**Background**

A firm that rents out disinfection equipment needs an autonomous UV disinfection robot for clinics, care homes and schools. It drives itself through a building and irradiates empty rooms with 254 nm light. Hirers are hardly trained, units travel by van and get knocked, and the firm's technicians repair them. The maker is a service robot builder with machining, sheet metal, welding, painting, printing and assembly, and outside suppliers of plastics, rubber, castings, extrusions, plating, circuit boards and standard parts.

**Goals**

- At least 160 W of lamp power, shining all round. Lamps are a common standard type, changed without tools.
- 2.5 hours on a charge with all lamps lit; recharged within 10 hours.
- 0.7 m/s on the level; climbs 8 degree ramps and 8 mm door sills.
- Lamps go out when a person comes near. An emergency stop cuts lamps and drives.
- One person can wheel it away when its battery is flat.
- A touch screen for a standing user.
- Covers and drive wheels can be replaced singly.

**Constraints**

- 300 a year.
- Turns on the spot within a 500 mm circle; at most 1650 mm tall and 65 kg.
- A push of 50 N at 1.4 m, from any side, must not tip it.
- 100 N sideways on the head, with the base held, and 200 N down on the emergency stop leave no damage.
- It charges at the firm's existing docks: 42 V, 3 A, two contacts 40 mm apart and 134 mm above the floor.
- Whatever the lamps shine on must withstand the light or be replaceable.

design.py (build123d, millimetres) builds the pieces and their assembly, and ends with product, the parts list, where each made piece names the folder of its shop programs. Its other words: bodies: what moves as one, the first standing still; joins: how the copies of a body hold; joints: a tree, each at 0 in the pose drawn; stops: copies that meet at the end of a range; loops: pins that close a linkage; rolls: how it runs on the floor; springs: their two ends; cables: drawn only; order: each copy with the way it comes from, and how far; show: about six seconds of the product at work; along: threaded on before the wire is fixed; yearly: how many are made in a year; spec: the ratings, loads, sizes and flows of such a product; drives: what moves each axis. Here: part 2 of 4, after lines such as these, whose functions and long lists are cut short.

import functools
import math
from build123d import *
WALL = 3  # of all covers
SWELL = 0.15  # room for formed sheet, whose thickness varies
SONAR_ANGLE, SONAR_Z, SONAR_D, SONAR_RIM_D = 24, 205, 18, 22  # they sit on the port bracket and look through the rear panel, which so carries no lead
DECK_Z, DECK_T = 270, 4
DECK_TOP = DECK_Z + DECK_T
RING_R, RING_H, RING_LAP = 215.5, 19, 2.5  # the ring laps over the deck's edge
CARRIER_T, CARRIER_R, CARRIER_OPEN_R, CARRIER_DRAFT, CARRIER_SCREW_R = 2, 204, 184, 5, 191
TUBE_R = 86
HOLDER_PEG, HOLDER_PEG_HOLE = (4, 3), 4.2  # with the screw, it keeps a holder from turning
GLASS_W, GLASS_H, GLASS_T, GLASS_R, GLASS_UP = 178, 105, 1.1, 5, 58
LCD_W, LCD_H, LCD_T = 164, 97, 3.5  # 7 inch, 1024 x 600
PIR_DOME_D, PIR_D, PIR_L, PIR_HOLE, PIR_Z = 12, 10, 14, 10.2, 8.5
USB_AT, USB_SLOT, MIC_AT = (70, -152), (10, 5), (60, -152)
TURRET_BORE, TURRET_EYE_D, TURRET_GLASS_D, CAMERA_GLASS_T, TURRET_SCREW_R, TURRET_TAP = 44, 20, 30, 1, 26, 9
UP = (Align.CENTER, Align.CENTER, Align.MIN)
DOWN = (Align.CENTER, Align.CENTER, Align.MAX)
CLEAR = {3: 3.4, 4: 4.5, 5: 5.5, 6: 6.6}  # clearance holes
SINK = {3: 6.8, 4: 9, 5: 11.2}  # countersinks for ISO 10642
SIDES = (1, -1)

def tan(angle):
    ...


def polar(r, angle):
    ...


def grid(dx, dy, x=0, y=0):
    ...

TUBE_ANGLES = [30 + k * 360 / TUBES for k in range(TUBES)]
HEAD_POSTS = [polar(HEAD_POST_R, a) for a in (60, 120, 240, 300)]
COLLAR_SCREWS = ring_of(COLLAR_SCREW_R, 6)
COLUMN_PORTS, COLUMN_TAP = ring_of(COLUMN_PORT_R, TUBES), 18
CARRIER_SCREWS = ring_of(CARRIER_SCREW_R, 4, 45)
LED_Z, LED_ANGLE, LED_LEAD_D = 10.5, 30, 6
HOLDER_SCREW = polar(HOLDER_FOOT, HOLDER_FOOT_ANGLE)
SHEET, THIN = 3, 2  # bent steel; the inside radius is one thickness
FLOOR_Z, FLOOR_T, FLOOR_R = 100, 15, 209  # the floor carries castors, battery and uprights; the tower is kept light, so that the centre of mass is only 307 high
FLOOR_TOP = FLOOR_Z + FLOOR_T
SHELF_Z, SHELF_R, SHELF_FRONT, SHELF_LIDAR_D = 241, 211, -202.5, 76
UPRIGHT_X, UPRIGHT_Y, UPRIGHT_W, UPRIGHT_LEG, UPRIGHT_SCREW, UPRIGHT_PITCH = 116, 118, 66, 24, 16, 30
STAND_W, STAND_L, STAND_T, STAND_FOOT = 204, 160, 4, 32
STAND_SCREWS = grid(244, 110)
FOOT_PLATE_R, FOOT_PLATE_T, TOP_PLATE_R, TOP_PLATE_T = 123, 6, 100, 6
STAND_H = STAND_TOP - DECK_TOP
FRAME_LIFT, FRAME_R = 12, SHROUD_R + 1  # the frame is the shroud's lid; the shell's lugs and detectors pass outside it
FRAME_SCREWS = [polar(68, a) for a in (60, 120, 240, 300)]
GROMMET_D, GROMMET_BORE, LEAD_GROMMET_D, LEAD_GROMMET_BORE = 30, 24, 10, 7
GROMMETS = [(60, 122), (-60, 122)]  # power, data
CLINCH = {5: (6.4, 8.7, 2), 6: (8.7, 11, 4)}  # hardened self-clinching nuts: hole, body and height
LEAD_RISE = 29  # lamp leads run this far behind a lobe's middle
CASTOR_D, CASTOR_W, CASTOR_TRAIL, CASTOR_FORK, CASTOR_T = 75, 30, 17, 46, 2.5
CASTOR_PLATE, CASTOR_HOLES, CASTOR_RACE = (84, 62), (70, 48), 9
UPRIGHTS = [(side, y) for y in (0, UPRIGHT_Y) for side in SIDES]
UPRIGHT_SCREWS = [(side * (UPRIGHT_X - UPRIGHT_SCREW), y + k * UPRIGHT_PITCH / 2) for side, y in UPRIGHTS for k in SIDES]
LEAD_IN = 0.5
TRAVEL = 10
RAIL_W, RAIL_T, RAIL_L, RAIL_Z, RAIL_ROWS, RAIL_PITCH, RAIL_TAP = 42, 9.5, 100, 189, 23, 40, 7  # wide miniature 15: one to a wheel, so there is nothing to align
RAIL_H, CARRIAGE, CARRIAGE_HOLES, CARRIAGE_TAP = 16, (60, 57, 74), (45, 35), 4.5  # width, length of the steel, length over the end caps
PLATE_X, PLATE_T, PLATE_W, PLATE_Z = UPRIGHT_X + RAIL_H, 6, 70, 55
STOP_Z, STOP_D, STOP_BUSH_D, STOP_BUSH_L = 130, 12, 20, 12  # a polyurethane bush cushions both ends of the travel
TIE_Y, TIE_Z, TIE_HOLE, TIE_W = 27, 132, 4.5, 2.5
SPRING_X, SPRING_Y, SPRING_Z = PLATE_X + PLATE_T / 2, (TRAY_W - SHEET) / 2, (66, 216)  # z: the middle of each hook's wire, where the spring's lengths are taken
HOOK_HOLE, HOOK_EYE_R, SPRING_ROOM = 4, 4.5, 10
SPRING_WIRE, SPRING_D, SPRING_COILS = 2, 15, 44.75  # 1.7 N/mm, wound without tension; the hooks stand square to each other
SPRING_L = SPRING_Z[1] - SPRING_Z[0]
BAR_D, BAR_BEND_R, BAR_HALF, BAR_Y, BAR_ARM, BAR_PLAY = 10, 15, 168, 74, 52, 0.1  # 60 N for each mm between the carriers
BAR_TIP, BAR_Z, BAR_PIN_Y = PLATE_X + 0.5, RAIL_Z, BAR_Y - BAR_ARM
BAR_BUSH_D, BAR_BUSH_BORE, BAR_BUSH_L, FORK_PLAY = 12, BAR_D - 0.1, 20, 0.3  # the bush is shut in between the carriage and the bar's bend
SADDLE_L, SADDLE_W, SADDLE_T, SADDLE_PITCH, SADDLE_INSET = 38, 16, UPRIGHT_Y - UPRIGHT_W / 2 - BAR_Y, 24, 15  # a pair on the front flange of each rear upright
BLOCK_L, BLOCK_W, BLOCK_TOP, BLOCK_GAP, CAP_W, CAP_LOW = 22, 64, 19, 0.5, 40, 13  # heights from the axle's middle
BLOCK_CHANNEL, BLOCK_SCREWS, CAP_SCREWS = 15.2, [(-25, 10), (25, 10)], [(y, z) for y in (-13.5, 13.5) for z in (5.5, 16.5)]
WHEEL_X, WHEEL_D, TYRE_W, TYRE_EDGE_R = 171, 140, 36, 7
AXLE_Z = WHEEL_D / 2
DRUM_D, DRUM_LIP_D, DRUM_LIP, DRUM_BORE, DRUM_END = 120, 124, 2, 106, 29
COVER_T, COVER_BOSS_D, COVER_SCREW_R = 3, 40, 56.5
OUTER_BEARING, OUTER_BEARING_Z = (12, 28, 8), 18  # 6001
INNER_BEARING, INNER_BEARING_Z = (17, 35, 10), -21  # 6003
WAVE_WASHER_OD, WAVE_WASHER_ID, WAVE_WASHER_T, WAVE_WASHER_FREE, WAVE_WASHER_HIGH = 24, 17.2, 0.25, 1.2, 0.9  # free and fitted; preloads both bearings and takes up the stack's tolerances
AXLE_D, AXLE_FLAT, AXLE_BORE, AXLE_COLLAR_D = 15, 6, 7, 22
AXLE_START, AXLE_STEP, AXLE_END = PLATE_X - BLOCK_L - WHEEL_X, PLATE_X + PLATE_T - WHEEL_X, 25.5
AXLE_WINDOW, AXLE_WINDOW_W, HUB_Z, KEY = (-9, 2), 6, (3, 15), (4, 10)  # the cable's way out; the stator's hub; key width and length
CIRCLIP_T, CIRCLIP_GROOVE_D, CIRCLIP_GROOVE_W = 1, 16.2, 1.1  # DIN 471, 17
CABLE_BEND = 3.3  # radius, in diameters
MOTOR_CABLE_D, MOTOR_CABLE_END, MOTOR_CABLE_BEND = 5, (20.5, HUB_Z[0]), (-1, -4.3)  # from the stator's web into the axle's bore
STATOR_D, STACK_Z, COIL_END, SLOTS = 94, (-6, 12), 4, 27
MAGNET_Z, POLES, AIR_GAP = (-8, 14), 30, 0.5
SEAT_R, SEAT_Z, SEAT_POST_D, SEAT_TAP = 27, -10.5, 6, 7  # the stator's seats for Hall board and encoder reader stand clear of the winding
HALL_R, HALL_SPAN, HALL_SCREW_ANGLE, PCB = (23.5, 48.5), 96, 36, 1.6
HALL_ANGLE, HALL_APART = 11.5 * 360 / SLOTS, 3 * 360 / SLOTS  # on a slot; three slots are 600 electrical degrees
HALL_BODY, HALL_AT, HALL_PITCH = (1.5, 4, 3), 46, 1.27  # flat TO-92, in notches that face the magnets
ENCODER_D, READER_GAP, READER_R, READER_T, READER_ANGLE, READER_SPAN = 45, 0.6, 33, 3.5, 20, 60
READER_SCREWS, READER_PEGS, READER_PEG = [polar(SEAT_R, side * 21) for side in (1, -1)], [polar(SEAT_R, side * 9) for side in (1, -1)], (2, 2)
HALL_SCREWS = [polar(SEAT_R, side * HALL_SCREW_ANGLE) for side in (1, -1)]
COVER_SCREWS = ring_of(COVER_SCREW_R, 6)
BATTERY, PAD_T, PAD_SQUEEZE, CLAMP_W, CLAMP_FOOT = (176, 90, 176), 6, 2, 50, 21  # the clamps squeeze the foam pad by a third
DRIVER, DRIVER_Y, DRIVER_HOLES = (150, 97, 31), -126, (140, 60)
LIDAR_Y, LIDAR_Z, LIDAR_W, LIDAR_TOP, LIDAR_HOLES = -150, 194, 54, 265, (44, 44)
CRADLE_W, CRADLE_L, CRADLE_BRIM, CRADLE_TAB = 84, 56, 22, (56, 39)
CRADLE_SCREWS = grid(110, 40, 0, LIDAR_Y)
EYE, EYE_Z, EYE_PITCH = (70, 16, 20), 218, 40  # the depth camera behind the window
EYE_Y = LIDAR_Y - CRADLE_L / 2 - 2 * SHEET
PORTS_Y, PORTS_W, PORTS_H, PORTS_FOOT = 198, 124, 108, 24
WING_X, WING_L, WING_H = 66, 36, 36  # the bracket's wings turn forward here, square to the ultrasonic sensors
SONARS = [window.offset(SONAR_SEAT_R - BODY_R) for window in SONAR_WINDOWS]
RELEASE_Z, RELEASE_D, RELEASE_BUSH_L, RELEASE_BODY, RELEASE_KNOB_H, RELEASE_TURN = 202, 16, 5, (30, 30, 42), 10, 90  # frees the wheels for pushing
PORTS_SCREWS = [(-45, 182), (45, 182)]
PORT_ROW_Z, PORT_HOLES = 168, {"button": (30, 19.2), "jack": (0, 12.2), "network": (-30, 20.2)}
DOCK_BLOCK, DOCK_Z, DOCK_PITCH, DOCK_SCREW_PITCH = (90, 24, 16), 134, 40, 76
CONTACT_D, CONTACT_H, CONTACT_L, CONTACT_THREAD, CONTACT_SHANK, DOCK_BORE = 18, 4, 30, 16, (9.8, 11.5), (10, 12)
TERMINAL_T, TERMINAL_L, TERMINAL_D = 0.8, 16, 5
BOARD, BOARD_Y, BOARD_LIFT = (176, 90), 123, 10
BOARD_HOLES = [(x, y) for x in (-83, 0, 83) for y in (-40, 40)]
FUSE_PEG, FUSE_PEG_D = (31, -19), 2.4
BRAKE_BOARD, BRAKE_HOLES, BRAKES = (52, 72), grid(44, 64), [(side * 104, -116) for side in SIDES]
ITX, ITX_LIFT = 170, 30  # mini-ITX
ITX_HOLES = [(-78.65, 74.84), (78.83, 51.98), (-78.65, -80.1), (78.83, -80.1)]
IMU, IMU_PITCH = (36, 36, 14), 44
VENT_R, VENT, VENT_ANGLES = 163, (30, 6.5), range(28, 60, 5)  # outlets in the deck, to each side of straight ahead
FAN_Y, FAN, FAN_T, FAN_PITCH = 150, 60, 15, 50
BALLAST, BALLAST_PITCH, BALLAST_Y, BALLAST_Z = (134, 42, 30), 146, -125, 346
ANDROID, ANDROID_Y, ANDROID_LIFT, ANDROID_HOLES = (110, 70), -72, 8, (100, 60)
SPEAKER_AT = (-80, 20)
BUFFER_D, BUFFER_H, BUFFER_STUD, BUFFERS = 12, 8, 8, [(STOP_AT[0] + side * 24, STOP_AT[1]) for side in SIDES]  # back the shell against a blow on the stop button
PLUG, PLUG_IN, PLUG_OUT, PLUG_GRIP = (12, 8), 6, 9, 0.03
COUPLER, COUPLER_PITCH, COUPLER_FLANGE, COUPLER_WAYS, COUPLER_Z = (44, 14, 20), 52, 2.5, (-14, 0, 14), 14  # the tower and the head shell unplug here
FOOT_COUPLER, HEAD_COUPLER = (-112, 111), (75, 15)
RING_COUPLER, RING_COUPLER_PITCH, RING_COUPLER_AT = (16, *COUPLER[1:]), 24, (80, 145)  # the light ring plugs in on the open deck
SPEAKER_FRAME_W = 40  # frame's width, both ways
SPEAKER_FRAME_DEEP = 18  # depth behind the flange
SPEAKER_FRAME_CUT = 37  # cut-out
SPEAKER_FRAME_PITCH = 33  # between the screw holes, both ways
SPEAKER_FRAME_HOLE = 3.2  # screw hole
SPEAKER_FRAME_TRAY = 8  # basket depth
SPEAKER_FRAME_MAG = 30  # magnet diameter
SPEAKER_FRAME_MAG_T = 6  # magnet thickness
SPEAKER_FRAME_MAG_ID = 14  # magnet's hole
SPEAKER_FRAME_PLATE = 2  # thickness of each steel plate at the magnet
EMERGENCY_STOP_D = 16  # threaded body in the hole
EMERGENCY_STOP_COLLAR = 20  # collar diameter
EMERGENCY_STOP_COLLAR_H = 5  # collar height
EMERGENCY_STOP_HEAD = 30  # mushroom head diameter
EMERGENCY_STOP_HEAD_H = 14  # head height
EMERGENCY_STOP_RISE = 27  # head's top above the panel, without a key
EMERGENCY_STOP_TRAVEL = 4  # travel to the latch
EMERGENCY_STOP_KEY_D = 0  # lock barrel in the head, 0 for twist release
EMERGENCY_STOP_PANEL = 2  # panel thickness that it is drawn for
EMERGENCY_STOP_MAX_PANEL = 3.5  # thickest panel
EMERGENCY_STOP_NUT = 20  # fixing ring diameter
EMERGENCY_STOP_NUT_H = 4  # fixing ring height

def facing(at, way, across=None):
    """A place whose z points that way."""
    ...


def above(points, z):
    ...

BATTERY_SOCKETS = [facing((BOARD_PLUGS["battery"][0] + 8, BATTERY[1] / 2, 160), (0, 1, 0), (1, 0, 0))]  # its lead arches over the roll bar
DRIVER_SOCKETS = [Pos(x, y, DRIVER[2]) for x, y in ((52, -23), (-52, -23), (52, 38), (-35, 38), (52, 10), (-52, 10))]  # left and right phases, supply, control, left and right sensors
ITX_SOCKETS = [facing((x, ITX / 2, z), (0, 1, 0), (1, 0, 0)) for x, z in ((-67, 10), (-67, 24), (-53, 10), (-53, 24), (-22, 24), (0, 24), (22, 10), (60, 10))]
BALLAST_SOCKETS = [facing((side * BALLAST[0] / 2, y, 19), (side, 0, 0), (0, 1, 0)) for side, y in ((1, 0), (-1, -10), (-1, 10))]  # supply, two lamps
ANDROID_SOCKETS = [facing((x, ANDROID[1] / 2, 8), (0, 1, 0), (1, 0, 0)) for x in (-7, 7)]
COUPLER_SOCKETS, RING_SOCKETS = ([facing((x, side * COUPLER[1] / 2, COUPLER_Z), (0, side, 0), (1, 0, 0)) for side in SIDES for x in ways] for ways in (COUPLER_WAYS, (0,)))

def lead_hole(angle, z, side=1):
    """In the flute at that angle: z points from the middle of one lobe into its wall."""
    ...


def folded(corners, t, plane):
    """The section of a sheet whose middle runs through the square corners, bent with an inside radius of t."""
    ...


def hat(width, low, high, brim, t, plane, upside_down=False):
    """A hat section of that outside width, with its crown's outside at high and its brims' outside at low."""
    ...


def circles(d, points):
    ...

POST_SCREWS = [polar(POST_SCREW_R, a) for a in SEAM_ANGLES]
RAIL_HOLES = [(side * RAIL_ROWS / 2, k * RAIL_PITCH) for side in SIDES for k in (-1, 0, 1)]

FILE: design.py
def make_shelf():
    """The black floor of the lidar slot."""
    with BuildPart() as shelf:
        with BuildSketch():
            Circle(SHELF_R)
            split(bisect_by=Plane.XZ.offset(-SHELF_FRONT), keep=Keep.BOTTOM)
            with Locations(*[(side * (UPRIGHT_X - UPRIGHT_LEG / 2), y) for side, y in UPRIGHTS]):
                RectangleRounded(UPRIGHT_LEG + 3, UPRIGHT_W + 3, 2, mode=Mode.SUBTRACT)
            add(circles(SHELF_LIDAR_D, [(0, LIDAR_Y)]), mode=Mode.SUBTRACT)
            add(circles(GROMMET_D, GROMMETS), mode=Mode.SUBTRACT)
        extrude(amount=SHEET)
        with Locations(*above(POST_SCREWS + CRADLE_SCREWS, SHEET)):
            CounterSinkHole(CLEAR[3] / 2, SINK[3] / 2, counter_sink_angle=90)
    return shelf.part


def make_lidar_cradle():
    low, front = LIDAR_Z - SHEET, EYE_Y - LIDAR_Y + SHEET / 2
    with BuildPart() as cradle:
        extrude(hat(CRADLE_W, SHELF_Z - low, 0, CRADLE_BRIM, SHEET, Plane.XZ, upside_down=True), amount=CRADLE_L / 2, both=True)
        extrude(folded([(0, SHEET / 2), (front, SHEET / 2), (front, CRADLE_TAB[1])], SHEET, Plane.YZ), amount=CRADLE_TAB[0] / 2, both=True)
        with Locations(*grid(*LIDAR_HOLES)):
            Hole(CLEAR[3] / 2)
        with Locations(*[(x, y - LIDAR_Y) for x, y in CRADLE_SCREWS]):
            Hole(1.5)
        with Locations(*[facing((side * EYE_PITCH / 2, 0, EYE_Z - low), (0, 1, 0)) for side in SIDES]):
            Hole(CLEAR[3] / 2)
    return cradle.part


def make_port_bracket():
    with BuildPart() as bracket:
        extrude(folded([(-PORTS_FOOT, THIN / 2), (-THIN / 2, THIN / 2), (-THIN / 2, PORTS_H)], THIN, Plane.YZ), amount=PORTS_W / 2, both=True)
        with BuildSketch(Plane.XY.offset(SONAR_Z - FLOOR_TOP)) as wings:
            knee, along, inward = Vector(WING_X, 0), Vector(polar(WING_L, -SONAR_ANGLE)), Vector(polar(THIN, -SONAR_ANGLE - 90))
            crook = Vector(WING_X - THIN * tan(SONAR_ANGLE / 2), -THIN)
            Polygon((0, -THIN), crook, knee + along + inward, knee + along, knee, (0, 0), align=None)
            fillet(wings.vertices().sort_by_distance(crook)[0], THIN)
            fillet(wings.vertices().sort_by_distance(knee)[0], 2 * THIN)
            mirror(about=Plane.YZ)
        extrude(amount=WING_H / 2, both=True)
        with Locations(*[Pos(0, -PORTS_Y, -FLOOR_TOP) * seat.location for seat in SONARS]):
            Cylinder(SONAR_D / 2, 4 * THIN, mode=Mode.SUBTRACT)
        with Locations(*[(x, y - PORTS_Y) for x, y in PORTS_SCREWS]):
            Hole(CLEAR[4] / 2)
        holes = [(0, RELEASE_Z, RELEASE_D + 0.2)] + [(x, PORT_ROW_Z, d) for x, d in PORT_HOLES.values()] + [(side * pitch / 2, DOCK_Z, d) for side in SIDES for pitch, d in ((DOCK_PITCH, 15), (DOCK_SCREW_PITCH, CLEAR[4]))]
        for x, z, d in holes:
            with Locations(facing((x, 0, z - FLOOR_TOP), (0, 1, 0))):
                Hole(d / 2)
    return bracket.part


IMU_SCREWS, FAN_SCREWS = [(side * IMU_PITCH / 2, 0) for side in SIDES], grid(FAN_PITCH, FAN_PITCH, 0, FAN_Y)
FOOT_COUPLER_SCREWS, HEAD_COUPLER_SCREWS = ([(x, y + side * COUPLER_PITCH / 2) for side in SIDES] for x, y in (FOOT_COUPLER, HEAD_COUPLER))
RING_COUPLER_SCREWS = [(RING_COUPLER_AT[0], RING_COUPLER_AT[1] + side * RING_COUPLER_PITCH / 2) for side in SIDES]
DECK_TAPS = {4: CARRIER_SCREWS + FAN_SCREWS + [(side * BALLAST_PITCH / 2, BALLAST_Y) for side in SIDES], 3: ITX_HOLES + IMU_SCREWS + FOOT_COUPLER_SCREWS + RING_COUPLER_SCREWS}


def make_deck():
    with BuildPart() as deck:
        with BuildSketch():
            Circle(RING_R - WALL - 1)
            for d, points in ((CLEAR[5], UPRIGHT_SCREWS), (CLINCH[6][0], STAND_SCREWS), (GROMMET_D, GROMMETS), *DECK_TAPS.items()):
                add(circles(d, points), mode=Mode.SUBTRACT)
            for angle in [side * a - 90 for side in SIDES for a in VENT_ANGLES]:
                with Locations(polar(VENT_R, angle)):
                    SlotOverall(*VENT, rotation=angle, mode=Mode.SUBTRACT)
            for k in range(-2, 3):  # the fan's inlet and guard
                with Locations((0, FAN_Y + 11 * k)):
                    SlotOverall(2 * math.sqrt(28 ** 2 - (11 * k) ** 2), 6.5, mode=Mode.SUBTRACT)
        extrude(amount=DECK_T)
    return deck.part


LEAD_GROMMETS = [tuple(lead_hole(a, 0).offset(LEAD_RISE).origin)[:2] for a in TUBE_ANGLES]
STAND_TAPS = [(side * BALLAST_PITCH / 2, BALLAST_Z - DECK_TOP) for side in SIDES]


def make_column_stand():
    with BuildPart() as stand:
        extrude(hat(STAND_W, 0, STAND_H, STAND_FOOT, STAND_T, Plane.XZ), amount=STAND_L / 2, both=True)
        with BuildSketch(Plane.YZ):  # an arch over the deck's screws, through which air reaches the computer
            RectangleRounded(60, 80, 10)
        extrude(amount=STAND_W, both=True, mode=Mode.SUBTRACT)
        Hole(GROMMET_D / 2 + 4)  # room for the grommets' lips
        with Locations(*LEAD_GROMMETS):
            Hole(LEAD_GROMMET_D / 2 + 4)
        with Locations(*STAND_SCREWS, *COLUMN_PORTS):
            Hole(CLEAR[6] / 2)
        with Locations(*[facing((0, y, z), (1, 0, 0)) for y, z in STAND_TAPS]):
            Hole(2, STAND_W)
    return stand.part


LOW_HOLDER_SCREWS, HIGH_HOLDER_SCREWS = ([tuple(Vector(TUBE_R + HOLDER_SCREW[0], side * HOLDER_SCREW[1]).rotate(Axis.Z, a))[:2] for a in TUBE_ANGLES] for side in SIDES)
FOOT_PLATE_TAPS, TOP_PLATE_TAPS = {3: LOW_HOLDER_SCREWS + COLLAR_SCREWS}, {3: HIGH_HOLDER_SCREWS, 4: FRAME_SCREWS}


def end_plate(radius, t, holes):
    with BuildPart() as plate:
        with BuildSketch():
            Circle(radius)
            for d, points in ((GROMMET_D, [(0, 0)]), (CLEAR[6], COLUMN_PORTS), (HOLDER_PEG_HOLE, [polar(TUBE_R, a) for a in TUBE_ANGLES]), *holes):
                add(circles(d, points), mode=Mode.SUBTRACT)
        extrude(amount=t)
    return plate.part


def make_foot_plate():
    return end_plate(FOOT_PLATE_R, FOOT_PLATE_T, [(LEAD_GROMMET_D, LEAD_GROMMETS), *FOOT_PLATE_TAPS.items()])


def make_top_plate():
    return end_plate(TOP_PLATE_R, TOP_PLATE_T, TOP_PLATE_TAPS.items())


SPEAKER_SCREWS, ANDROID_SCREWS = grid(SPEAKER_FRAME_PITCH, SPEAKER_FRAME_PITCH, *SPEAKER_AT), grid(*ANDROID_HOLES, 0, ANDROID_Y)


def make_head_frame():
    with BuildPart() as frame:
        with BuildSketch():
            Circle(FRAME_R)
            for d, points in ((GROMMET_D, [(0, 0)]), (SPEAKER_FRAME_CUT, [SPEAKER_AT]), (CLEAR[4], FRAME_SCREWS + HEAD_POSTS + BUFFERS), (3, SPEAKER_SCREWS + ANDROID_SCREWS + HEAD_COUPLER_SCREWS)):
                add(circles(d, points), mode=Mode.SUBTRACT)
        extrude(amount=SHEET)
    return frame.part


# ---------------------------------------------------------------- Suspension; x along the robot's length, y up from the axle

CARRIAGE_SCREWS = grid(*CARRIAGE_HOLES, 0, RAIL_Z - AXLE_Z)


def hook_shift(t):
    """How far the spring pulls its hook's wire from the middle of the hole, on whose edges it bears, in an eye of thickness t."""
    r = SPRING_D / 2 - SPRING_WIRE
    return round((HOOK_HOLE - SPRING_WIRE) / 2 - r + math.sqrt(r ** 2 - t ** 2 / 4), 1)


def make_motor_plate():
    """The springs hook into the eyes of its two arms, and the roll bar's end slides in the fork of its rear edge."""
    eye = SPRING_Z[1] + hook_shift(PLATE_T) - AXLE_Z
    eyes = [(side * SPRING_Y, eye) for side in SIDES]
    with BuildPart() as plate:
        with BuildSketch() as outline:
            half = [(PLATE_W / 2, PLATE_Z - AXLE_Z), (PLATE_W / 2, eye), (SPRING_Y + HOOK_EYE_R, eye), (SPRING_Y + HOOK_EYE_R, eye + 11)]
            Polygon(*half, *[(-x, y) for x, y in reversed(half)], align=None)
            fillet(outline.vertices().filter_by(lambda v: abs(v.Y - eye) > 1 or abs(v.X) < SPRING_Y), 6)
            add(circles(2 * HOOK_EYE_R, eyes))
            with BuildSketch(mode=Mode.SUBTRACT):  # takes the axle with its flat
                Circle(AXLE_D / 2 + 0.2)
                split(bisect_by=Plane.XZ.offset(-AXLE_FLAT - 0.2))
            with Locations((0, STOP_Z - AXLE_Z)):  # the stop ends the travel both ways
                SlotOverall(2 * TRAVEL + STOP_BUSH_D, STOP_BUSH_D + 1.5, rotation=90, mode=Mode.SUBTRACT)
            with Locations(*[(side * PLATE_W / 2, BAR_Z - AXLE_Z) for side in SIDES]):  # a fork in each edge, so that one plate serves left and right
                SlotCenterToCenter(PLATE_W - 2 * BAR_PIN_Y + 2, BAR_BUSH_D + FORK_PLAY, mode=Mode.SUBTRACT)
            chamfer(outline.vertices().filter_by(lambda v: abs(abs(v.X) - PLATE_W / 2) < 0.01 and abs(v.Y - BAR_Z + AXLE_Z) < BAR_BUSH_D), 2 * LEAD_IN)
            for d, points in ((CLEAR[6], BLOCK_SCREWS), (CLEAR[4], CARRIAGE_SCREWS), (TIE_HOLE, [(side * TIE_Y, TIE_Z - AXLE_Z) for side in SIDES]), (HOOK_HOLE, eyes)):
                add(circles(d, points), mode=Mode.SUBTRACT)
        extrude(amount=PLATE_T)
    return plate.part


def make_axle_block():
    """The axle's flat bears in its channel."""
    with BuildPart() as block:
        with BuildSketch():
            with Locations((0, BLOCK_GAP)):
                Rectangle(BLOCK_W, BLOCK_TOP - BLOCK_GAP, align=(Align.CENTER, Align.MIN))
            Rectangle(BLOCK_CHANNEL, 2 * AXLE_FLAT, mode=Mode.SUBTRACT)
            add(circles(6, BLOCK_SCREWS), mode=Mode.SUBTRACT)
        extrude(amount=BLOCK_L)
        with Locations(*[facing((x, 0, z), (0, 1, 0)) for x, z in CAP_SCREWS]):
            Hole(2.5)
    return block.part


def make_axle_cap():
    with BuildPart() as cap:
        with BuildSketch():
            with Locations((0, -BLOCK_GAP)):
                Rectangle(CAP_W, CAP_LOW - BLOCK_GAP, align=(Align.CENTER, Align.MAX))
            Circle(AXLE_D / 2, mode=Mode.SUBTRACT)
        extrude(amount=BLOCK_L)
        with Locations(*[facing((x, 0, z), (0, 1, 0)) for x, z in CAP_SCREWS]):
            Hole(CLEAR[5] / 2)
    return cap.part


STOP_L = RAIL_H + PLATE_T + 1


def make_travel_stop():
    with BuildPart() as stop:
        Cylinder(STOP_D / 2, STOP_L, align=UP)
        chamfer(stop.edges().filter_by(GeomType.CIRCLE).group_by(Axis.Z)[-1], LEAD_IN)
        Hole(CLEAR[5] / 2)
    return stop.part


def make_stop_bush():
    return ring(STOP_D, STOP_BUSH_D, STOP_BUSH_L)


def make_roll_bar():
    """It turns about x; its arms reach forward over the wheels, and their ends point inward."""
    half = [(BAR_TIP, -BAR_ARM), (BAR_HALF, -BAR_ARM), (BAR_HALF, 0)]
    with BuildPart() as bar:
        with BuildLine() as path:
            FilletPolyline(*half, *[(-x, y) for x, y in reversed(half)], radius=BAR_BEND_R)
        with BuildSketch(Plane((*half[0], 0), z_dir=(1, 0, 0))):
            Circle(BAR_D / 2)
        sweep(path=path.line)
        chamfer(bar.faces().filter_by(GeomType.PLANE).edges(), LEAD_IN)
    return bar.part


def make_bar_bush():
    return ring(BAR_BUSH_BORE, BAR_BUSH_D, BAR_BUSH_L)


def make_bar_saddle():
    """Half a bearing for the roll bar, which lies along z."""
    with BuildPart() as saddle:
        with BuildSketch():
            Rectangle(SADDLE_L, SADDLE_T, align=(Align.CENTER, Align.MAX))
            Circle((BAR_D + BAR_PLAY) / 2, mode=Mode.SUBTRACT)
        extrude(amount=SADDLE_W)
        with Locations(*[facing((side * SADDLE_PITCH / 2, 0, SADDLE_W / 2), (0, 1, 0)) for side in SIDES]):
            Hole(CLEAR[4] / 2)
    return saddle.part


def make_spring():
    with BuildPart() as spring:
        Cylinder(SPRING_D / 2, SPRING_L, align=UP)
        Hole(SPRING_D / 2 - SPRING_WIRE)
    return spring.part


def rail_bar(length, play):
    w, n, h = RAIL_W / 2 + play, RAIL_W / 2 - 1.2 + play, RAIL_T + play
    with BuildPart() as bar:
        with BuildSketch(Plane.XZ):
            half = [(w, -play), (w, 4.5), (n, 5.8), (n, 6.8), (w, 8), (w, h)]
            Polygon(*half, *[(-u, v) for u, v in reversed(half)], align=None)
        extrude(amount=length / 2, both=True)
    return bar.part


def make_rail():
    with BuildPart() as rail:
        add(rail_bar(RAIL_L, 0))
        with Locations(*RAIL_HOLES):
            Cylinder(2, RAIL_TAP, align=UP, mode=Mode.SUBTRACT)
    return rail.part


def make_carriage():
    with BuildPart() as carriage:
        with Locations((0, 0, 3.5)):
            Box(*CARRIAGE[:2], RAIL_H - 3.5, align=UP)
            Box(CARRIAGE[0] - 1, CARRIAGE[2], RAIL_H - 4, align=UP)  # end caps with their seals
        add(rail_bar(RAIL_L, 0.05), mode=Mode.SUBTRACT)
        with Locations(*above(grid(*CARRIAGE_HOLES), RAIL_H)):
            Cylinder(2, CARRIAGE_TAP, align=DOWN, mode=Mode.SUBTRACT)
    return carriage.part


# ---------------------------------------------------------------- Hub motor

def turned(profile):
    with BuildPart() as part:
        with BuildSketch(Plane.XZ):
            Polygon(*profile, align=None)
        revolve(axis=Axis.Z)
    return part.part


TYRE_Z = TYRE_W / 2
BOSS_END = INNER_BEARING_Z + INNER_BEARING[2]
COLLAR_START = BOSS_END + WAVE_WASHER_HIGH
TIGHT, SLIDING = 0.02, 0.01  # on the diameter: the turning outer rings are tight, N6, and set with retaining compound against the aluminium's warming; the standing inner rings slide, g6
BIG_SEAT, SMALL_SEAT, COVER_SEAT, DRUM_SEAT = (INNER_BEARING[0] - SLIDING) / 2, (OUTER_BEARING[0] - SLIDING) / 2, (INNER_BEARING[1] - TIGHT) / 2, (OUTER_BEARING[1] - TIGHT) / 2
STATOR_SEAT = INNER_BEARING[0] / 2 + 0.005  # k5; collar, key and circlip hold the stator
AXLE_INBOARD = [(AXLE_D / 2 - LEAD_IN, AXLE_START), (AXLE_D / 2, AXLE_START + LEAD_IN), (AXLE_D / 2, AXLE_STEP), (BIG_SEAT - LEAD_IN, AXLE_STEP), (BIG_SEAT, AXLE_STEP + LEAD_IN), (BIG_SEAT, COLLAR_START), (AXLE_COLLAR_D / 2, COLLAR_START)]
AXLE_OUTBOARD = [(SMALL_SEAT - LEAD_IN, AXLE_END), (SMALL_SEAT, AXLE_END - LEAD_IN), (SMALL_SEAT, OUTER_BEARING_Z), (STATOR_SEAT - LEAD_IN, OUTER_BEARING_Z), (STATOR_SEAT, OUTER_BEARING_Z - LEAD_IN), (STATOR_SEAT, HUB_Z[0]), (AXLE_COLLAR_D / 2, HUB_Z[0])]
AXLE_BORE_END, KEY_FLOOR, KEY_Z = AXLE_WINDOW[1] - 3, INNER_BEARING[0] / 2 - 2.5, sum(HUB_Z) / 2 + 1
SEAT_END = OUTER_BEARING_Z + OUTER_BEARING[2]
DRUM_OUTSIDE = [(DRUM_D / 2 - LEAD_IN, -TYRE_Z), (DRUM_D / 2, LEAD_IN - TYRE_Z), (DRUM_D / 2, TYRE_Z), (DRUM_LIP_D / 2, TYRE_Z), (DRUM_LIP_D / 2, TYRE_Z + DRUM_LIP), (50, 23), (24, DRUM_END)]
DRUM_INSIDE = [(DRUM_BORE / 2 + LEAD_IN, -TYRE_Z), (DRUM_BORE / 2, LEAD_IN - TYRE_Z), (DRUM_BORE / 2, MAGNET_Z[1]), (DRUM_BORE / 2 - 3, MAGNET_Z[1]), (DRUM_BORE / 2 - 3, OUTER_BEARING_Z),
               (DRUM_SEAT + LEAD_IN, OUTER_BEARING_Z), (DRUM_SEAT, OUTER_BEARING_Z + LEAD_IN), (DRUM_SEAT, SEAT_END), (11, SEAT_END), (11, SEAT_END + 1)]
COVER_FACE, COVER_BACK = COVER_T - TYRE_Z, INNER_BEARING_Z - 2
COVER_OUTSIDE = [(COVER_BOSS_D / 2 - LEAD_IN, BOSS_END), (COVER_BOSS_D / 2, BOSS_END - LEAD_IN), (COVER_BOSS_D / 2, COVER_FACE), (DRUM_BORE / 2 - 0.02 - LEAD_IN, COVER_FACE), (DRUM_BORE / 2 - 0.02, COVER_FACE - LEAD_IN),
                 (DRUM_BORE / 2 - 0.02, -TYRE_Z), (DRUM_LIP_D / 2, -TYRE_Z), (DRUM_LIP_D / 2, -TYRE_Z - COVER_T), (26, -TYRE_Z - COVER_T), (24, COVER_BACK)]
COVER_INSIDE = [(COVER_SEAT + LEAD_IN, BOSS_END), (COVER_SEAT, BOSS_END - LEAD_IN), (COVER_SEAT, INNER_BEARING_Z), (14, INNER_BEARING_Z), (14, COVER_BACK)]
COVER_TAP = 9


def make_axle():
    with BuildPart() as axle:
        add(turned([(AXLE_BORE / 2, AXLE_START), *AXLE_INBOARD, *reversed(AXLE_OUTBOARD), (0, AXLE_END), (0, AXLE_BORE_END + 0.3 * AXLE_BORE), (AXLE_BORE / 2, AXLE_BORE_END)]))
        with Locations((0, AXLE_FLAT, AXLE_STEP)):
            Box(AXLE_D, AXLE_D, AXLE_STEP - AXLE_START, align=(Align.CENTER, Align.MIN, Align.MAX), mode=Mode.SUBTRACT)
        with Locations((0, 0, HUB_Z[1])):
            add(ring(CIRCLIP_GROOVE_D, AXLE_COLLAR_D, CIRCLIP_GROOVE_W), mode=Mode.SUBTRACT)
        for floor, z, length, width in ((0, sum(AXLE_WINDOW) / 2, AXLE_WINDOW[1] - AXLE_WINDOW[0], AXLE_WINDOW_W), (KEY_FLOOR, KEY_Z, KEY[1], KEY[0])):
            with BuildSketch(Plane((0, floor, z), (0, 0, 1), (0, 1, 0))):
                SlotOverall(length, width)
            extrude(amount=AXLE_D, mode=Mode.SUBTRACT)
    return axle.part


def make_circlip():
    """Holds the stator against the axle's collar."""
    with BuildPart() as clip:
        with BuildSketch():
            with Locations((0, 0.5)):
                Circle(CIRCLIP_GROOVE_D / 2 + 1.8)
            with Locations((2.5, -9.8), (-2.5, -9.8)):
                Circle(2)
                Circle(0.85, mode=Mode.SUBTRACT)
            Circle(CIRCLIP_GROOVE_D / 2, mode=Mode.SUBTRACT)
            Rectangle(1.4, AXLE_COLLAR_D, align=(Align.CENTER, Align.MAX), mode=Mode.SUBTRACT)
        extrude(amount=CIRCLIP_T)
    return clip.part


def make_wave_washer():
    """At its free height: the axle's collar presses its crests down."""
    wave = (WAVE_WASHER_FREE - WAVE_WASHER_T) / 2
    rims = [Edge.make_spline([(*polar(d / 2, a), wave + polar(wave, 3 * a)[0]) for a in range(0, 360, 10)], periodic=True) for d in (WAVE_WASHER_ID, WAVE_WASHER_OD)]
    with BuildPart() as washer:
        extrude(Face.make_surface_from_curves(*rims), amount=WAVE_WASHER_T, dir=(0, 0, 1))
    return washer.part


def make_cable_seal():
    """Fills the axle's window round the motor cable: it seals the motor and keeps the cable off the edges."""
    bend_r, turn = CABLE_BEND * MOTOR_CABLE_D, math.degrees(math.atan2(*[a - b for a, b in zip(MOTOR_CABLE_END, MOTOR_CABLE_BEND)]))
    with BuildPart() as seal:
        with BuildSketch(Plane((0, AXLE_BORE / 2 + 1, sum(AXLE_WINDOW) / 2), (0, 0, 1), (0, 1, 0))):
            SlotOverall(AXLE_WINDOW[1] - AXLE_WINDOW[0], AXLE_WINDOW_W)
        extrude(amount=AXLE_D)
        Cylinder(AXLE_COLLAR_D / 2, TYRE_W, mode=Mode.INTERSECT)
        with Locations(facing((0, MOTOR_CABLE_BEND[0] + bend_r, MOTOR_CABLE_BEND[1] - bend_r * tan(turn / 2)), (1, 0, 0))):
            Torus(bend_r, MOTOR_CABLE_D / 2, mode=Mode.SUBTRACT)
    return seal.part


def make_key():
    with BuildPart() as key:
        with BuildSketch(Plane((0, KEY_FLOOR, KEY_Z), (0, 0, 1), (0, 1, 0))):
            SlotOverall(KEY[1], KEY[0])
        extrude(amount=KEY[0])
    return key.part


def make_drum():
    with BuildPart() as drum:
        add(turned([*DRUM_OUTSIDE, (0, DRUM_END), (0, SEAT_END + 1), *reversed(DRUM_INSIDE)]))
        with Locations(*above(COVER_SCREWS, -TYRE_Z)):
            Cylinder(1.5, COVER_TAP, align=UP, mode=Mode.SUBTRACT)
    return drum.part


def make_motor_cover():
    with BuildPart() as cover:
        add(turned([*COVER_OUTSIDE, *reversed(COVER_INSIDE)]))
        with Locations(*COVER_SCREWS):
            Hole(CLEAR[3] / 2, TYRE_W)
    return cover.part


def make_tyre():
    with BuildPart() as tyre:
        Cylinder(WHEEL_D / 2, TYRE_W)
        fillet(tyre.edges().filter_by(GeomType.CIRCLE), TYRE_EDGE_R)
        Hole(DRUM_D / 2)
    return tyre.part


def sector(inner, outer, span):
    """A piece of a ring, about +x."""
    with BuildSketch() as piece:
        Circle(outer)
        Circle(inner, mode=Mode.SUBTRACT)
        Polygon((0, 0), polar(100, -span / 2), polar(100, span / 2), align=None, mode=Mode.INTERSECT)
    return piece.sketch


HALL_SEAT, READER_SEAT = (Plane((0, 0, SEAT_Z), (*polar(1, angle), 0), (0, 0, -1)) for angle in (HALL_ANGLE, READER_ANGLE))
HALL_PLACES = [Rot(0, 0, k * HALL_APART) * Pos(HALL_AT, 0) for k in (-1, 0, 1)]  # on the Hall board
SEAT_H = STACK_Z[0] - SEAT_Z

def make_stator_core():
    stack = STACK_Z[1] - STACK_Z[0]
    with BuildPart() as core:
        with BuildSketch(Plane.XY.offset(STACK_Z[0])):
            Circle(STATOR_D / 2)
            Circle(STATOR_D / 2 - 2, mode=Mode.SUBTRACT)
            with PolarLocations(STATOR_D / 2, SLOTS, 180 / SLOTS):  # slot openings
                Rectangle(6, 2, mode=Mode.SUBTRACT)
            with PolarLocations(37.5, SLOTS):  # teeth
                Rectangle(17, 3.4)
            Circle(30)
            Circle(24, mode=Mode.SUBTRACT)
        extrude(amount=stack)
        with Locations((0, 0, HUB_Z[0])):
            Cylinder(24, 4, align=UP)
            Cylinder(14, HUB_Z[1] - HUB_Z[0], align=UP)
        extrude(HALL_SEAT * circles(SEAT_POST_D, HALL_SCREWS), amount=-SEAT_H)
        extrude(READER_SEAT * sector(24, 30, READER_SPAN), amount=-SEAT_H)
        for seat, d, points, depth in ((HALL_SEAT, 3, HALL_SCREWS, SEAT_TAP), (READER_SEAT, 3, READER_SCREWS, SEAT_TAP), (READER_SEAT, READER_PEG[0] + 0.03, READER_PEGS, READER_PEG[1] + 1)):
            extrude(seat * circles(d, points), amount=-depth, mode=Mode.SUBTRACT)
        with Locations(*[HALL_SEAT.location * place * Pos(0, 0, -SEAT_H) for place in HALL_PLACES]):
            Box(2.6, HALL_BODY[1] + 0.1, HALL_BODY[2] + 0.5, align=DOWN, mode=Mode.SUBTRACT)
        Hole(INNER_BEARING[0] / 2)
        Box(KEY[0], KEY_FLOOR + KEY[0] + 0.3, TYRE_W, align=(Align.CENTER, Align.MIN, Align.CENTER), mode=Mode.SUBTRACT)
    return core.part


def make_stator_winding():
    stack = STACK_Z[1] - STACK_Z[0]
    with BuildPart() as coil:
        with BuildSketch(Plane((31, 0, sum(STACK_Z) / 2), (0, 0, 1), (1, 0, 0))):
            RectangleRounded(stack + 2 * COIL_END, 6.8, 2)
            Rectangle(stack, 3.4, mode=Mode.SUBTRACT)
        extrude(amount=13)
    with BuildPart() as winding:
        with Locations((0, 0, STACK_Z[0] - COIL_END)):  # the phases' links, laced to a ring
            Cylinder(40, 1.5, align=UP)
            Cylinder(32, 1.5, align=UP, mode=Mode.SUBTRACT)
        with PolarLocations(0, SLOTS):
            add(coil.part)
    return winding.part


def make_magnet_ring():
    with BuildPart() as ring:
        with BuildSketch(Plane.XY.offset(MAGNET_Z[0])):
            Circle(DRUM_BORE / 2 - 0.03)
            Circle(STATOR_D / 2 + AIR_GAP, mode=Mode.SUBTRACT)
            with PolarLocations(STATOR_D / 2 + AIR_GAP, POLES):
                Rectangle(5.6, 1, mode=Mode.SUBTRACT)
        extrude(amount=MAGNET_Z[1] - MAGNET_Z[0])
    return ring.part


def make_hall_board():
    with BuildPart() as board:
        with BuildSketch():
            add(sector(*HALL_R, HALL_SPAN))
            add(circles(3.2, HALL_SCREWS), mode=Mode.SUBTRACT)
        extrude(amount=PCB)
    return board.part


def make_hall_sensor():
    with BuildPart() as sensor:
        with GridLocations(0, HALL_PITCH, 1, 3):
            Box(0.4, 0.4, SEAT_H, align=DOWN)
        with Locations((0, 0, -SEAT_H)):
            Box(*HALL_BODY, align=DOWN)
    return sensor.part


def ring(inner, outer, height):
    with BuildPart() as part:
        Cylinder(outer / 2, height, align=UP)
        Hole(inner / 2)
    return part.part


def make_encoder_ring():
    return ring(COVER_BOSS_D + 0.06, ENCODER_D, 3.5)


def make_encoder_reader():
    """Two pegs set its gap to the ring."""
    with BuildPart() as reader:
        extrude(sector(ENCODER_D / 2 + READER_GAP, READER_R, READER_SPAN), amount=READER_T)
        with Locations(*above(READER_SCREWS, READER_T)):
            CounterBoreHole(1.6, 3, READER_T / 2)
        extrude(circles(READER_PEG[0], READER_PEGS), amount=-READER_PEG[1])
    return reader.part


def make_bearing_inner(bore, outside, width):
    return ring(bore, bore + 0.32 * (outside - bore), width)


def make_bearing_outer(bore, outside, width):
    return ring(bore + 0.32 * (outside - bore) + 0.2, outside, width)


# ---------------------------------------------------------------- Castors

def make_castor_plate():
    with BuildPart() as plate:
        with BuildSketch():
            RectangleRounded(*CASTOR_PLATE, 6)
            add(circles(CLEAR[6], grid(*CASTOR_HOLES)), mode=Mode.SUBTRACT)
        extrude(amount=-CASTOR_T)
        with Locations((0, 0, -CASTOR_T)):  # upper ball race
            Cone(23, 18, CASTOR_RACE / 2 - 0.2, align=DOWN)
        floor = 2 * CASTOR_T + CASTOR_RACE
        Cylinder(5, floor + 0.2, align=DOWN)  # king pin, riveted under the fork
        with Locations((0, 0, -floor - 0.2)):
            Cone(5, 7.4, 2.4, align=DOWN)
    return plate.part


def make_castor_fork():
    top, axle = -CASTOR_T - CASTOR_RACE, (0, -CASTOR_TRAIL, CASTOR_D / 2 - FLOOR_Z)
    outside = CASTOR_FORK + 2 * CASTOR_T
    with BuildPart() as fork:
        with BuildSketch(Plane.XZ):
            with Locations((0, top - FLOOR_Z)):
                RectangleRounded(outside, 2 * FLOOR_Z, 2.5 * CASTOR_T)
                RectangleRounded(CASTOR_FORK, 2 * (FLOOR_Z - CASTOR_T), 1.5 * CASTOR_T, mode=Mode.SUBTRACT)
        extrude(amount=CASTOR_D, both=True)
        with BuildSketch(Plane.YZ) as cheek:
            Polygon((25, top), (-25, top), (axle[1] - 11, axle[2] - 10), (axle[1] + 6, axle[2] - 10), (25, top - 12), align=None)
            fillet(cheek.vertices().group_by(Axis.Y)[0], 7)
        extrude(amount=CASTOR_D, both=True, mode=Mode.INTERSECT)
        with Locations((0, 0, top)):  # lower ball race
            Cone(24, 22, CASTOR_RACE / 2, align=UP)
            Cylinder(5.1, 3 * CASTOR_RACE, mode=Mode.SUBTRACT)
        with Locations(facing(axle, (1, 0, 0))):
            Cylinder(4, outside)
        for side in SIDES:  # spacers, bolt head and nut
            with BuildSketch(Plane((side * outside / 2, *axle[1:]), z_dir=(side, 0, 0))):
                RegularPolygon(6.5, 6, major_radius=False)
            extrude(amount=4)
            with Locations(facing((side * CASTOR_FORK / 2, *axle[1:]), (side, 0, 0))):
                Cylinder(6, (CASTOR_FORK - CASTOR_W) / 2 - 0.3, align=DOWN)
    return fork.part


def make_castor_wheel():
    with BuildPart() as wheel:
        Cylinder(CASTOR_D / 2, CASTOR_W)
        fillet(wheel.edges().filter_by(GeomType.CIRCLE), 12)
        with Locations((0, 0, CASTOR_W / 2), (0, 0, -CASTOR_W / 2)):
            Cylinder(23, 8, mode=Mode.SUBTRACT)
        Cylinder(10, CASTOR_W)
        Hole(4.1)
    return wheel.part


# ---------------------------------------------------------------- Electrics

def make_power_board():
    with BuildPart() as board:
        with BuildSketch():
            RectangleRounded(*BOARD, 3)
            add(circles(3.2, BOARD_HOLES), mode=Mode.SUBTRACT)
            add(circles(FUSE_PEG_D, [FUSE_PEG]), mode=Mode.SUBTRACT)
        extrude(amount=PCB)
    return board.part


def make_brake_board():
    with BuildPart() as board:
        with BuildSketch():
            RectangleRounded(*BRAKE_BOARD, 3)
            add(circles(3.2, BRAKE_HOLES), mode=Mode.SUBTRACT)
        extrude(amount=PCB)
    return board.part


def make_dock_block():
    """Insulates the two charging contacts."""
    with BuildPart() as block:
        with BuildSketch():
            RectangleRounded(*DOCK_BLOCK[:2], 5)
            with GridLocations(DOCK_SCREW_PITCH, 0, 2, 1):
                Circle(2, mode=Mode.SUBTRACT)
        extrude(amount=DOCK_BLOCK[2])
        with Locations((0, 0, DOCK_BLOCK[2])):
            with GridLocations(DOCK_PITCH, 0, 2, 1):
                CounterBoreHole(CLEAR[5] / 2, DOCK_BORE[0] / 2, DOCK_BORE[1])
    return block.part


CONTACT_PROFILE = [(2, -CONTACT_L), (2.5, LEAD_IN - CONTACT_L), (2.5, -CONTACT_SHANK[1]), (CONTACT_SHANK[0] / 2, -CONTACT_SHANK[1]), (CONTACT_SHANK[0] / 2, 0), (CONTACT_D / 2, 0), (CONTACT_D / 2, CONTACT_H)]


def make_charge_contact():
    return turned([(0, -CONTACT_L), *CONTACT_PROFILE, (0, CONTACT_H)])


def make_ring_terminal(d):
    with BuildPart() as terminal:
        with BuildSketch():
            Circle(d - 0.5)
            Rectangle(10, 4, align=(Align.MIN, Align.CENTER))
            Circle(d / 2 + 0.15, mode=Mode.SUBTRACT)
        extrude(amount=TERMINAL_T)
        with Locations(facing((TERMINAL_L, 0, TERMINAL_D / 2), (1, 0, 0))):  # the insulated barrel
            Cylinder(TERMINAL_D / 2, 8, align=DOWN)
    return terminal.part


def plug_body(play=0):
    """A rib on one side keys it."""
    with BuildPart() as plug:
        with BuildSketch(Plane.XY.offset(-PLUG_IN)):
            Rectangle(PLUG[0] - 2 + play, PLUG[1] - 2 + play)
            with Locations((2, PLUG[1] / 2 - 1)):
                Rectangle(2 + play, 1.6 + play)
        extrude(amount=PLUG_IN)
    return plug.part


def make_plug():
    with BuildPart() as plug:
        add(plug_body())
        Box(*PLUG, PLUG_OUT, align=UP)
        chamfer(plug.edges().group_by(Axis.Z)[-1], 0.8)
    return plug.part


def with_sockets(part, sockets):
    with BuildPart() as unit:
        add(part)
        with Locations(*sockets):
            add(plug_body(-PLUG_GRIP), mode=Mode.SUBTRACT)
    return unit.part


def make_battery():
    with BuildPart() as pack:
        Box(*BATTERY, align=UP)
        fillet(pack.edges(), 5)
    return with_sockets(pack.part, BATTERY_SOCKETS)


def make_motor_driver():
    with BuildPart() as driver:
        Box(*DRIVER[:2], 3, align=UP)
        Box(DRIVER[0] - 24, *DRIVER[1:], align=UP)
        with Locations((0, -12, DRIVER[2])):  # cooling fins
            with GridLocations(8, 0, 10, 1):
                Box(4, 70, 12, mode=Mode.SUBTRACT)
        with Locations(*grid(*DRIVER_HOLES)):
            Hole(CLEAR[4] / 2)
    return with_sockets(driver.part, DRIVER_SOCKETS)


def make_lidar_base():
    with BuildPart() as base:
        with BuildSketch():
            RectangleRounded(LIDAR_W, LIDAR_W, 4)
        extrude(amount=SHELF_Z - LIDAR_Z - 1)
        with Locations((0, 0, SHELF_Z - LIDAR_Z - 1)):
            Cylinder(34, 6, align=UP)
        with Locations(*grid(*LIDAR_HOLES)):
            Cylinder(1.5, 6, align=UP, mode=Mode.SUBTRACT)
    return base.part


def make_lidar_head():
    with BuildPart() as head:
        with Locations((0, 0, SHELF_Z - LIDAR_Z + 5)):
            Cone(29, 31, LIDAR_TOP - SHELF_Z - 5, align=UP)
        fillet(head.edges().group_by(Axis.Z)[-1], 2)
    return head.part


def make_depth_camera():
    with BuildPart() as camera:
        with BuildSketch():
            RectangleRounded(EYE[0], EYE[2], 6)
        extrude(amount=EYE[1])
        with Locations((0, 0, EYE[1])):  # two imagers and the projector
            with GridLocations(24, 0, 3, 1):
                Cylinder(4.5, 2, mode=Mode.SUBTRACT)
        with GridLocations(EYE_PITCH, 0, 2, 1):
            Cylinder(1.5, 6, align=UP, mode=Mode.SUBTRACT)
    return camera.part


def make_computer():
    with BuildPart() as computer:
        Box(ITX, ITX, PCB, align=UP)
        with Locations((-3, ITX / 2 - 11, 0)):  # port block
            Box(142, 22, 32, align=UP)
        for at, size in (((-62, -15), (8, 74, 9)), ((-48, -15), (8, 74, 9)), ((48, -52), (30, 51, 5)), ((55, 15), (30, 27, 5))):  # memory, solid-state drive, radio
            with Locations(at):
                Box(*size, align=UP)
        with Locations(*ITX_HOLES):
            Hole(1.98)
    return with_sockets(computer.part, ITX_SOCKETS)


def make_computer_sink():
    with BuildPart() as sink:
        with Locations((-4, -8, PCB)):
            Box(68, 80, 28, align=UP)
        with Locations((-4, -8, PCB + 5)):
            with GridLocations(0, 7, 1, 11):
                Box(70, 5, 30, align=UP, mode=Mode.SUBTRACT)
    return sink.part


def cased_unit(size, pitch, hole, flange):
    with BuildPart() as unit:
        Box(*size, align=UP)
        chamfer(unit.edges().filter_by(Axis.X).group_by(Axis.Z)[-1], 2)
        Box(pitch + 2.5 * hole, size[1] / 2, flange, align=UP)
        with GridLocations(pitch, 0, 2, 1):
            Hole(hole / 2)
    return unit.part


def make_attitude_sensor():
    return cased_unit(IMU, IMU_PITCH, CLEAR[3], 2)


def make_ballast():
    return with_sockets(cased_unit(BALLAST, BALLAST_PITCH, CLEAR[4], 2), BALLAST_SOCKETS)


def make_coupler():
    return with_sockets(cased_unit(COUPLER, COUPLER_PITCH, CLEAR[3], COUPLER_FLANGE), COUPLER_SOCKETS)


def make_ring_coupler():
    return with_sockets(cased_unit(RING_COUPLER, RING_COUPLER_PITCH, CLEAR[3], COUPLER_FLANGE), RING_SOCKETS)


def make_fan_frame():
    with BuildPart() as frame:
        with BuildSketch():
            RectangleRounded(FAN, FAN, 4)
            Circle(FAN / 2 - 1.5, mode=Mode.SUBTRACT)
            add(circles(4.3, grid(FAN_PITCH, FAN_PITCH)), mode=Mode.SUBTRACT)
        extrude(amount=FAN_T)
        Cylinder(14.5, 2.4, align=UP)
        with PolarLocations(21.5, 3):
            Box(16, 3.8, 2.4, align=UP)
        Cylinder(1.5, 10, align=UP)
    return frame.part


def make_fan_rotor():
    with BuildPart() as rotor:
        with Locations((0, 0, 8.7)):
            with PolarLocations(20, 7):
                Box(14, 15, 1, rotation=(38, 0, 0))
            Cylinder(14.5, 11.6)
            Cylinder(FAN / 2 - 2.4, FAN_T, mode=Mode.INTERSECT)
        Cylinder(1.55, 10.2, align=UP, mode=Mode.SUBTRACT)
    return rotor.part


def make_led_strip():
    r = [(CARRIER_R + SWELL + z * tan(CARRIER_DRAFT), z) for z in (LED_Z - 5, LED_Z + 5)]
    with BuildPart() as strip:
        add(turned([r[0], (r[0][0] + 1.5, r[0][1]), (r[1][0] + 1.5, r[1][1]), r[1]]))
    return strip.part


def make_interface_board():
    with BuildPart() as board:
        Box(*ANDROID, PCB, align=UP)
        for at, size in (((0, ANDROID[1] / 2 - 8), (32, 16, 14)), ((5, -2), (28, 28, 8)), ((-28, -5), (13, 18, 3)), ((0, -30), (30, 6, 4)), ((38, -15), (6, 10, 6)), ((-42, 15), (6, 8, 6))):  # ports, processor, flash, plugs
            with Locations(at):
                Box(*size, align=UP)
        with Locations(*grid(*ANDROID_HOLES)):
            Hole(1.6)
    return with_sockets(board.part, ANDROID_SOCKETS)


def make_screen_glass():
    with BuildPart() as glass:
        with BuildSketch():
            RectangleRounded(GLASS_W, GLASS_H, GLASS_R)
        extrude(amount=GLASS_T)
    return glass.part


def make_screen_panel():
    with BuildPart() as panel:
        with BuildSketch():
            RectangleRounded(LCD_W, LCD_H, 2.5)
        extrude(amount=-LCD_T)
    return panel.part


def make_speaker_frame_frame():
    a, b = SPEAKER_FRAME_CUT / 2 - 1.5, min(SPEAKER_FRAME_MAG / 2 + 3, SPEAKER_FRAME_CUT / 2 - 2)
    with BuildPart() as frame:
        with BuildSketch(Plane.XZ):  # 0.8 mm sheet, pressed to a bowl
            with BuildLine():
                Polyline((0, -SPEAKER_FRAME_TRAY), (b, -SPEAKER_FRAME_TRAY), (a + 0.9, 0), (a + 0.9, 0.8), (a, 0.8), (b - 0.9, -SPEAKER_FRAME_TRAY + 0.8), (0, -SPEAKER_FRAME_TRAY + 0.8), close=True)
            make_face()
        revolve(axis=Axis.Z)
        with PolarLocations((a + b) / 2, 4):
            with Locations((0, 0, -SPEAKER_FRAME_TRAY * 0.48)):
                Box(12, SPEAKER_FRAME_CUT * 0.42, SPEAKER_FRAME_TRAY * 0.5, mode=Mode.SUBTRACT)  # windows behind the cone
        with BuildSketch():
            with BuildSketch(mode=Mode.PRIVATE) as rounds:
                Circle(SPEAKER_FRAME_W / 2)
                with GridLocations(SPEAKER_FRAME_PITCH, SPEAKER_FRAME_PITCH, 2, 2):
                    Circle(SPEAKER_FRAME_HOLE)
            make_hull(rounds.sketch.edges())
            Circle(a, mode=Mode.SUBTRACT)
            with GridLocations(SPEAKER_FRAME_PITCH, SPEAKER_FRAME_PITCH, 2, 2):
                Circle(SPEAKER_FRAME_HOLE / 2, mode=Mode.SUBTRACT)
        extrude(amount=0.8)
        with Locations((0, 0, -SPEAKER_FRAME_TRAY), (0, 0, -SPEAKER_FRAME_TRAY - SPEAKER_FRAME_PLATE - SPEAKER_FRAME_MAG_T)):
            Cylinder(SPEAKER_FRAME_MAG / 2 - 1, SPEAKER_FRAME_PLATE, align=(Align.CENTER, Align.CENTER, Align.MAX))
        with Locations((0, 0, -SPEAKER_FRAME_TRAY)):
            Cylinder(SPEAKER_FRAME_MAG_ID / 2 - 2, SPEAKER_FRAME_DEEP - SPEAKER_FRAME_TRAY, align=(Align.CENTER, Align.CENTER, Align.MAX))  # the pole
    return frame.part


def make_speaker_frame_magnet():
    with BuildPart() as magnet:
        with Locations((0, 0, -SPEAKER_FRAME_TRAY - SPEAKER_FRAME_PLATE)):
            Cylinder(SPEAKER_FRAME_MAG / 2, SPEAKER_FRAME_MAG_T, align=(Align.CENTER, Align.CENTER, Align.MAX))
            Cylinder(SPEAKER_FRAME_MAG_ID / 2, SPEAKER_FRAME_MAG_T, align=(Align.CENTER, Align.CENTER, Align.MAX), mode=Mode.SUBTRACT)
        chamfer(magnet.edges().filter_by(GeomType.CIRCLE), 0.5)
    return magnet.part


def make_speaker_frame_cone():
    a, c, low, roll = SPEAKER_FRAME_CUT / 2 - 1.5, SPEAKER_FRAME_MAG_ID / 2 - 1.4, -SPEAKER_FRAME_TRAY + 2.5, 0.08 * SPEAKER_FRAME_W
    with BuildPart() as cone:
        with BuildSketch(Plane.XZ):  # edge, half-round roll, cone and dust cap: one curve drawn twice, 0.4 mm apart
            with BuildLine():
                for z in (0.8, 1.2):
                    Line((a + 1.5, z), (a - 0.5, z))
                    ThreePointArc((a - 0.5, z), (a - 0.5 - roll / 2, z + 0.35 * roll), (a - 0.5 - roll, z))
                    Line((a - 0.5 - roll, z), (c, low + z))
                    ThreePointArc((c, low + z), (c / 2, low + z + 0.26 * c), (0, low + z + 0.35 * c))
                Line((a + 1.5, 0.8), (a + 1.5, 1.2))
                Line((0, low + 0.35 * c + 0.8), (0, low + 0.35 * c + 1.2))
            make_face()
        revolve(axis=Axis.Z)
        with BuildSketch(Plane.XY.offset(0.8)):  # the card ring that holds the edge down
            Circle(SPEAKER_FRAME_W / 2 - 0.5)
            Circle(a + 0.5, mode=Mode.SUBTRACT)
            with GridLocations(SPEAKER_FRAME_PITCH, SPEAKER_FRAME_PITCH, 2, 2):
                Circle(SPEAKER_FRAME_HOLE, mode=Mode.SUBTRACT)
        extrude(amount=1.2)
    return cone.part


def make_speaker_frame_terminals():
    inner = SPEAKER_FRAME_MAG / 2 - 0.9
    long = min(SPEAKER_FRAME_CUT / 2 - 0.8, SPEAKER_FRAME_MAG / 2 + 8) - inner  # so that the tags pass the cut-out
    with BuildPart() as terminals:
        with Locations((0, -inner, -SPEAKER_FRAME_TRAY)):
            Box(10, 2.8, 1, align=(Align.CENTER, Align.MAX, Align.MAX))  # fibre board under the bowl's floor
        with Locations((-3, -inner, -SPEAKER_FRAME_TRAY - 1), (3, -inner, -SPEAKER_FRAME_TRAY - 1)):
            Box(2.4, long, 0.5, align=(Align.CENTER, Align.MAX, Align.MAX))
    return terminals.part


def make_ceiling_camera():
    return turned([(0, -22), (15, -22), (15, 0), (7, 0), (7, 1.2), (0, 1.6)])


def make_camera_window():
    with BuildPart() as window:
        Cylinder(TURRET_GLASS_D / 2, CAMERA_GLASS_T, align=UP)
    return window.part


def make_person_detector():
    with BuildPart() as detector:
        Sphere(PIR_DOME_D / 2, arc_size1=0, align=UP)
        Cylinder(PIR_D / 2, PIR_L, align=DOWN)
    return detector.part


def make_usb_socket():
    with BuildPart() as socket:
        with BuildSketch():
            RectangleRounded(USB_SLOT[0] - 0.1, USB_SLOT[1] - 0.1, 1)
        extrude(amount=12)
        Box(7, 2, 5, align=UP, mode=Mode.SUBTRACT)
    return socket.part


def make_emergency_stop_body():
    with BuildPart() as body:
        Cylinder(EMERGENCY_STOP_COLLAR / 2, EMERGENCY_STOP_COLLAR_H, align=(Align.CENTER, Align.CENTER, Align.MIN))
        fillet(body.edges().group_by(Axis.Z)[-1], 1.2)
        Cylinder(EMERGENCY_STOP_D / 2, EMERGENCY_STOP_MAX_PANEL + EMERGENCY_STOP_NUT_H + 2, rotation=(180, 0, 0), align=(Align.CENTER, Align.CENTER, Align.MIN))
        with Locations((0, 0, EMERGENCY_STOP_COLLAR_H)):
            Cylinder(0.41 * EMERGENCY_STOP_D + 0.15, 2 * EMERGENCY_STOP_TRAVEL + 2, mode=Mode.SUBTRACT)  # the head's stem slides here
    return body.part


def make_emergency_stop_head():
    with BuildPart() as head:
        with Locations((0, 0, EMERGENCY_STOP_RISE - EMERGENCY_STOP_HEAD_H / 2)):
            Cylinder(EMERGENCY_STOP_HEAD / 2, EMERGENCY_STOP_HEAD_H)
        fillet(head.edges().group_by(Axis.Z)[-1], 0.5 * EMERGENCY_STOP_HEAD_H)
        fillet(head.edges().group_by(Axis.Z)[0], 1.5)
        with Locations((0, 0, EMERGENCY_STOP_COLLAR_H - 0.8)):
            Cylinder(0.41 * EMERGENCY_STOP_D, EMERGENCY_STOP_RISE - EMERGENCY_STOP_COLLAR_H - 2, align=(Align.CENTER, Align.CENTER, Align.MIN))
        if EMERGENCY_STOP_KEY_D:
            with Locations((0, 0, EMERGENCY_STOP_RISE - 1)):
                Cylinder(EMERGENCY_STOP_KEY_D / 2, 5, align=(Align.CENTER, Align.CENTER, Align.MIN))
            with Locations((0, 0, EMERGENCY_STOP_RISE + 4)):
                Box(2, 0.55 * EMERGENCY_STOP_KEY_D, 6, mode=Mode.SUBTRACT)  # keyway
        else:
            with BuildSketch(Plane.XY.offset(EMERGENCY_STOP_RISE)):  # arrows that show the way to turn
                for a in (0, 120, 240):
                    SlotArc(CenterArc((0, 0), 0.19 * EMERGENCY_STOP_HEAD, a, 60), 0.035 * EMERGENCY_STOP_HEAD)
                    with Locations(Location((0.19 * EMERGENCY_STOP_HEAD * math.cos(math.radians(a)), 0.19 * EMERGENCY_STOP_HEAD * math.sin(math.radians(a)), 0), (0, 0, a + 30))):
                        RegularPolygon(0.07 * EMERGENCY_STOP_HEAD, 3)
            extrude(amount=-0.7, mode=Mode.SUBTRACT)
    return head.part


def make_emergency_stop_nut():
    with BuildPart() as nut:
        with Locations((0, 0, -EMERGENCY_STOP_PANEL - EMERGENCY_STOP_NUT_H / 2)):
            Cylinder(EMERGENCY_STOP_NUT / 2, EMERGENCY_STOP_NUT_H)
            with PolarLocations(EMERGENCY_STOP_NUT / 2, 12):
                Cylinder(0.05 * EMERGENCY_STOP_NUT, EMERGENCY_STOP_NUT_H, mode=Mode.SUBTRACT)
            Cylinder(EMERGENCY_STOP_D / 2, EMERGENCY_STOP_NUT_H, mode=Mode.SUBTRACT)
    return nut.part
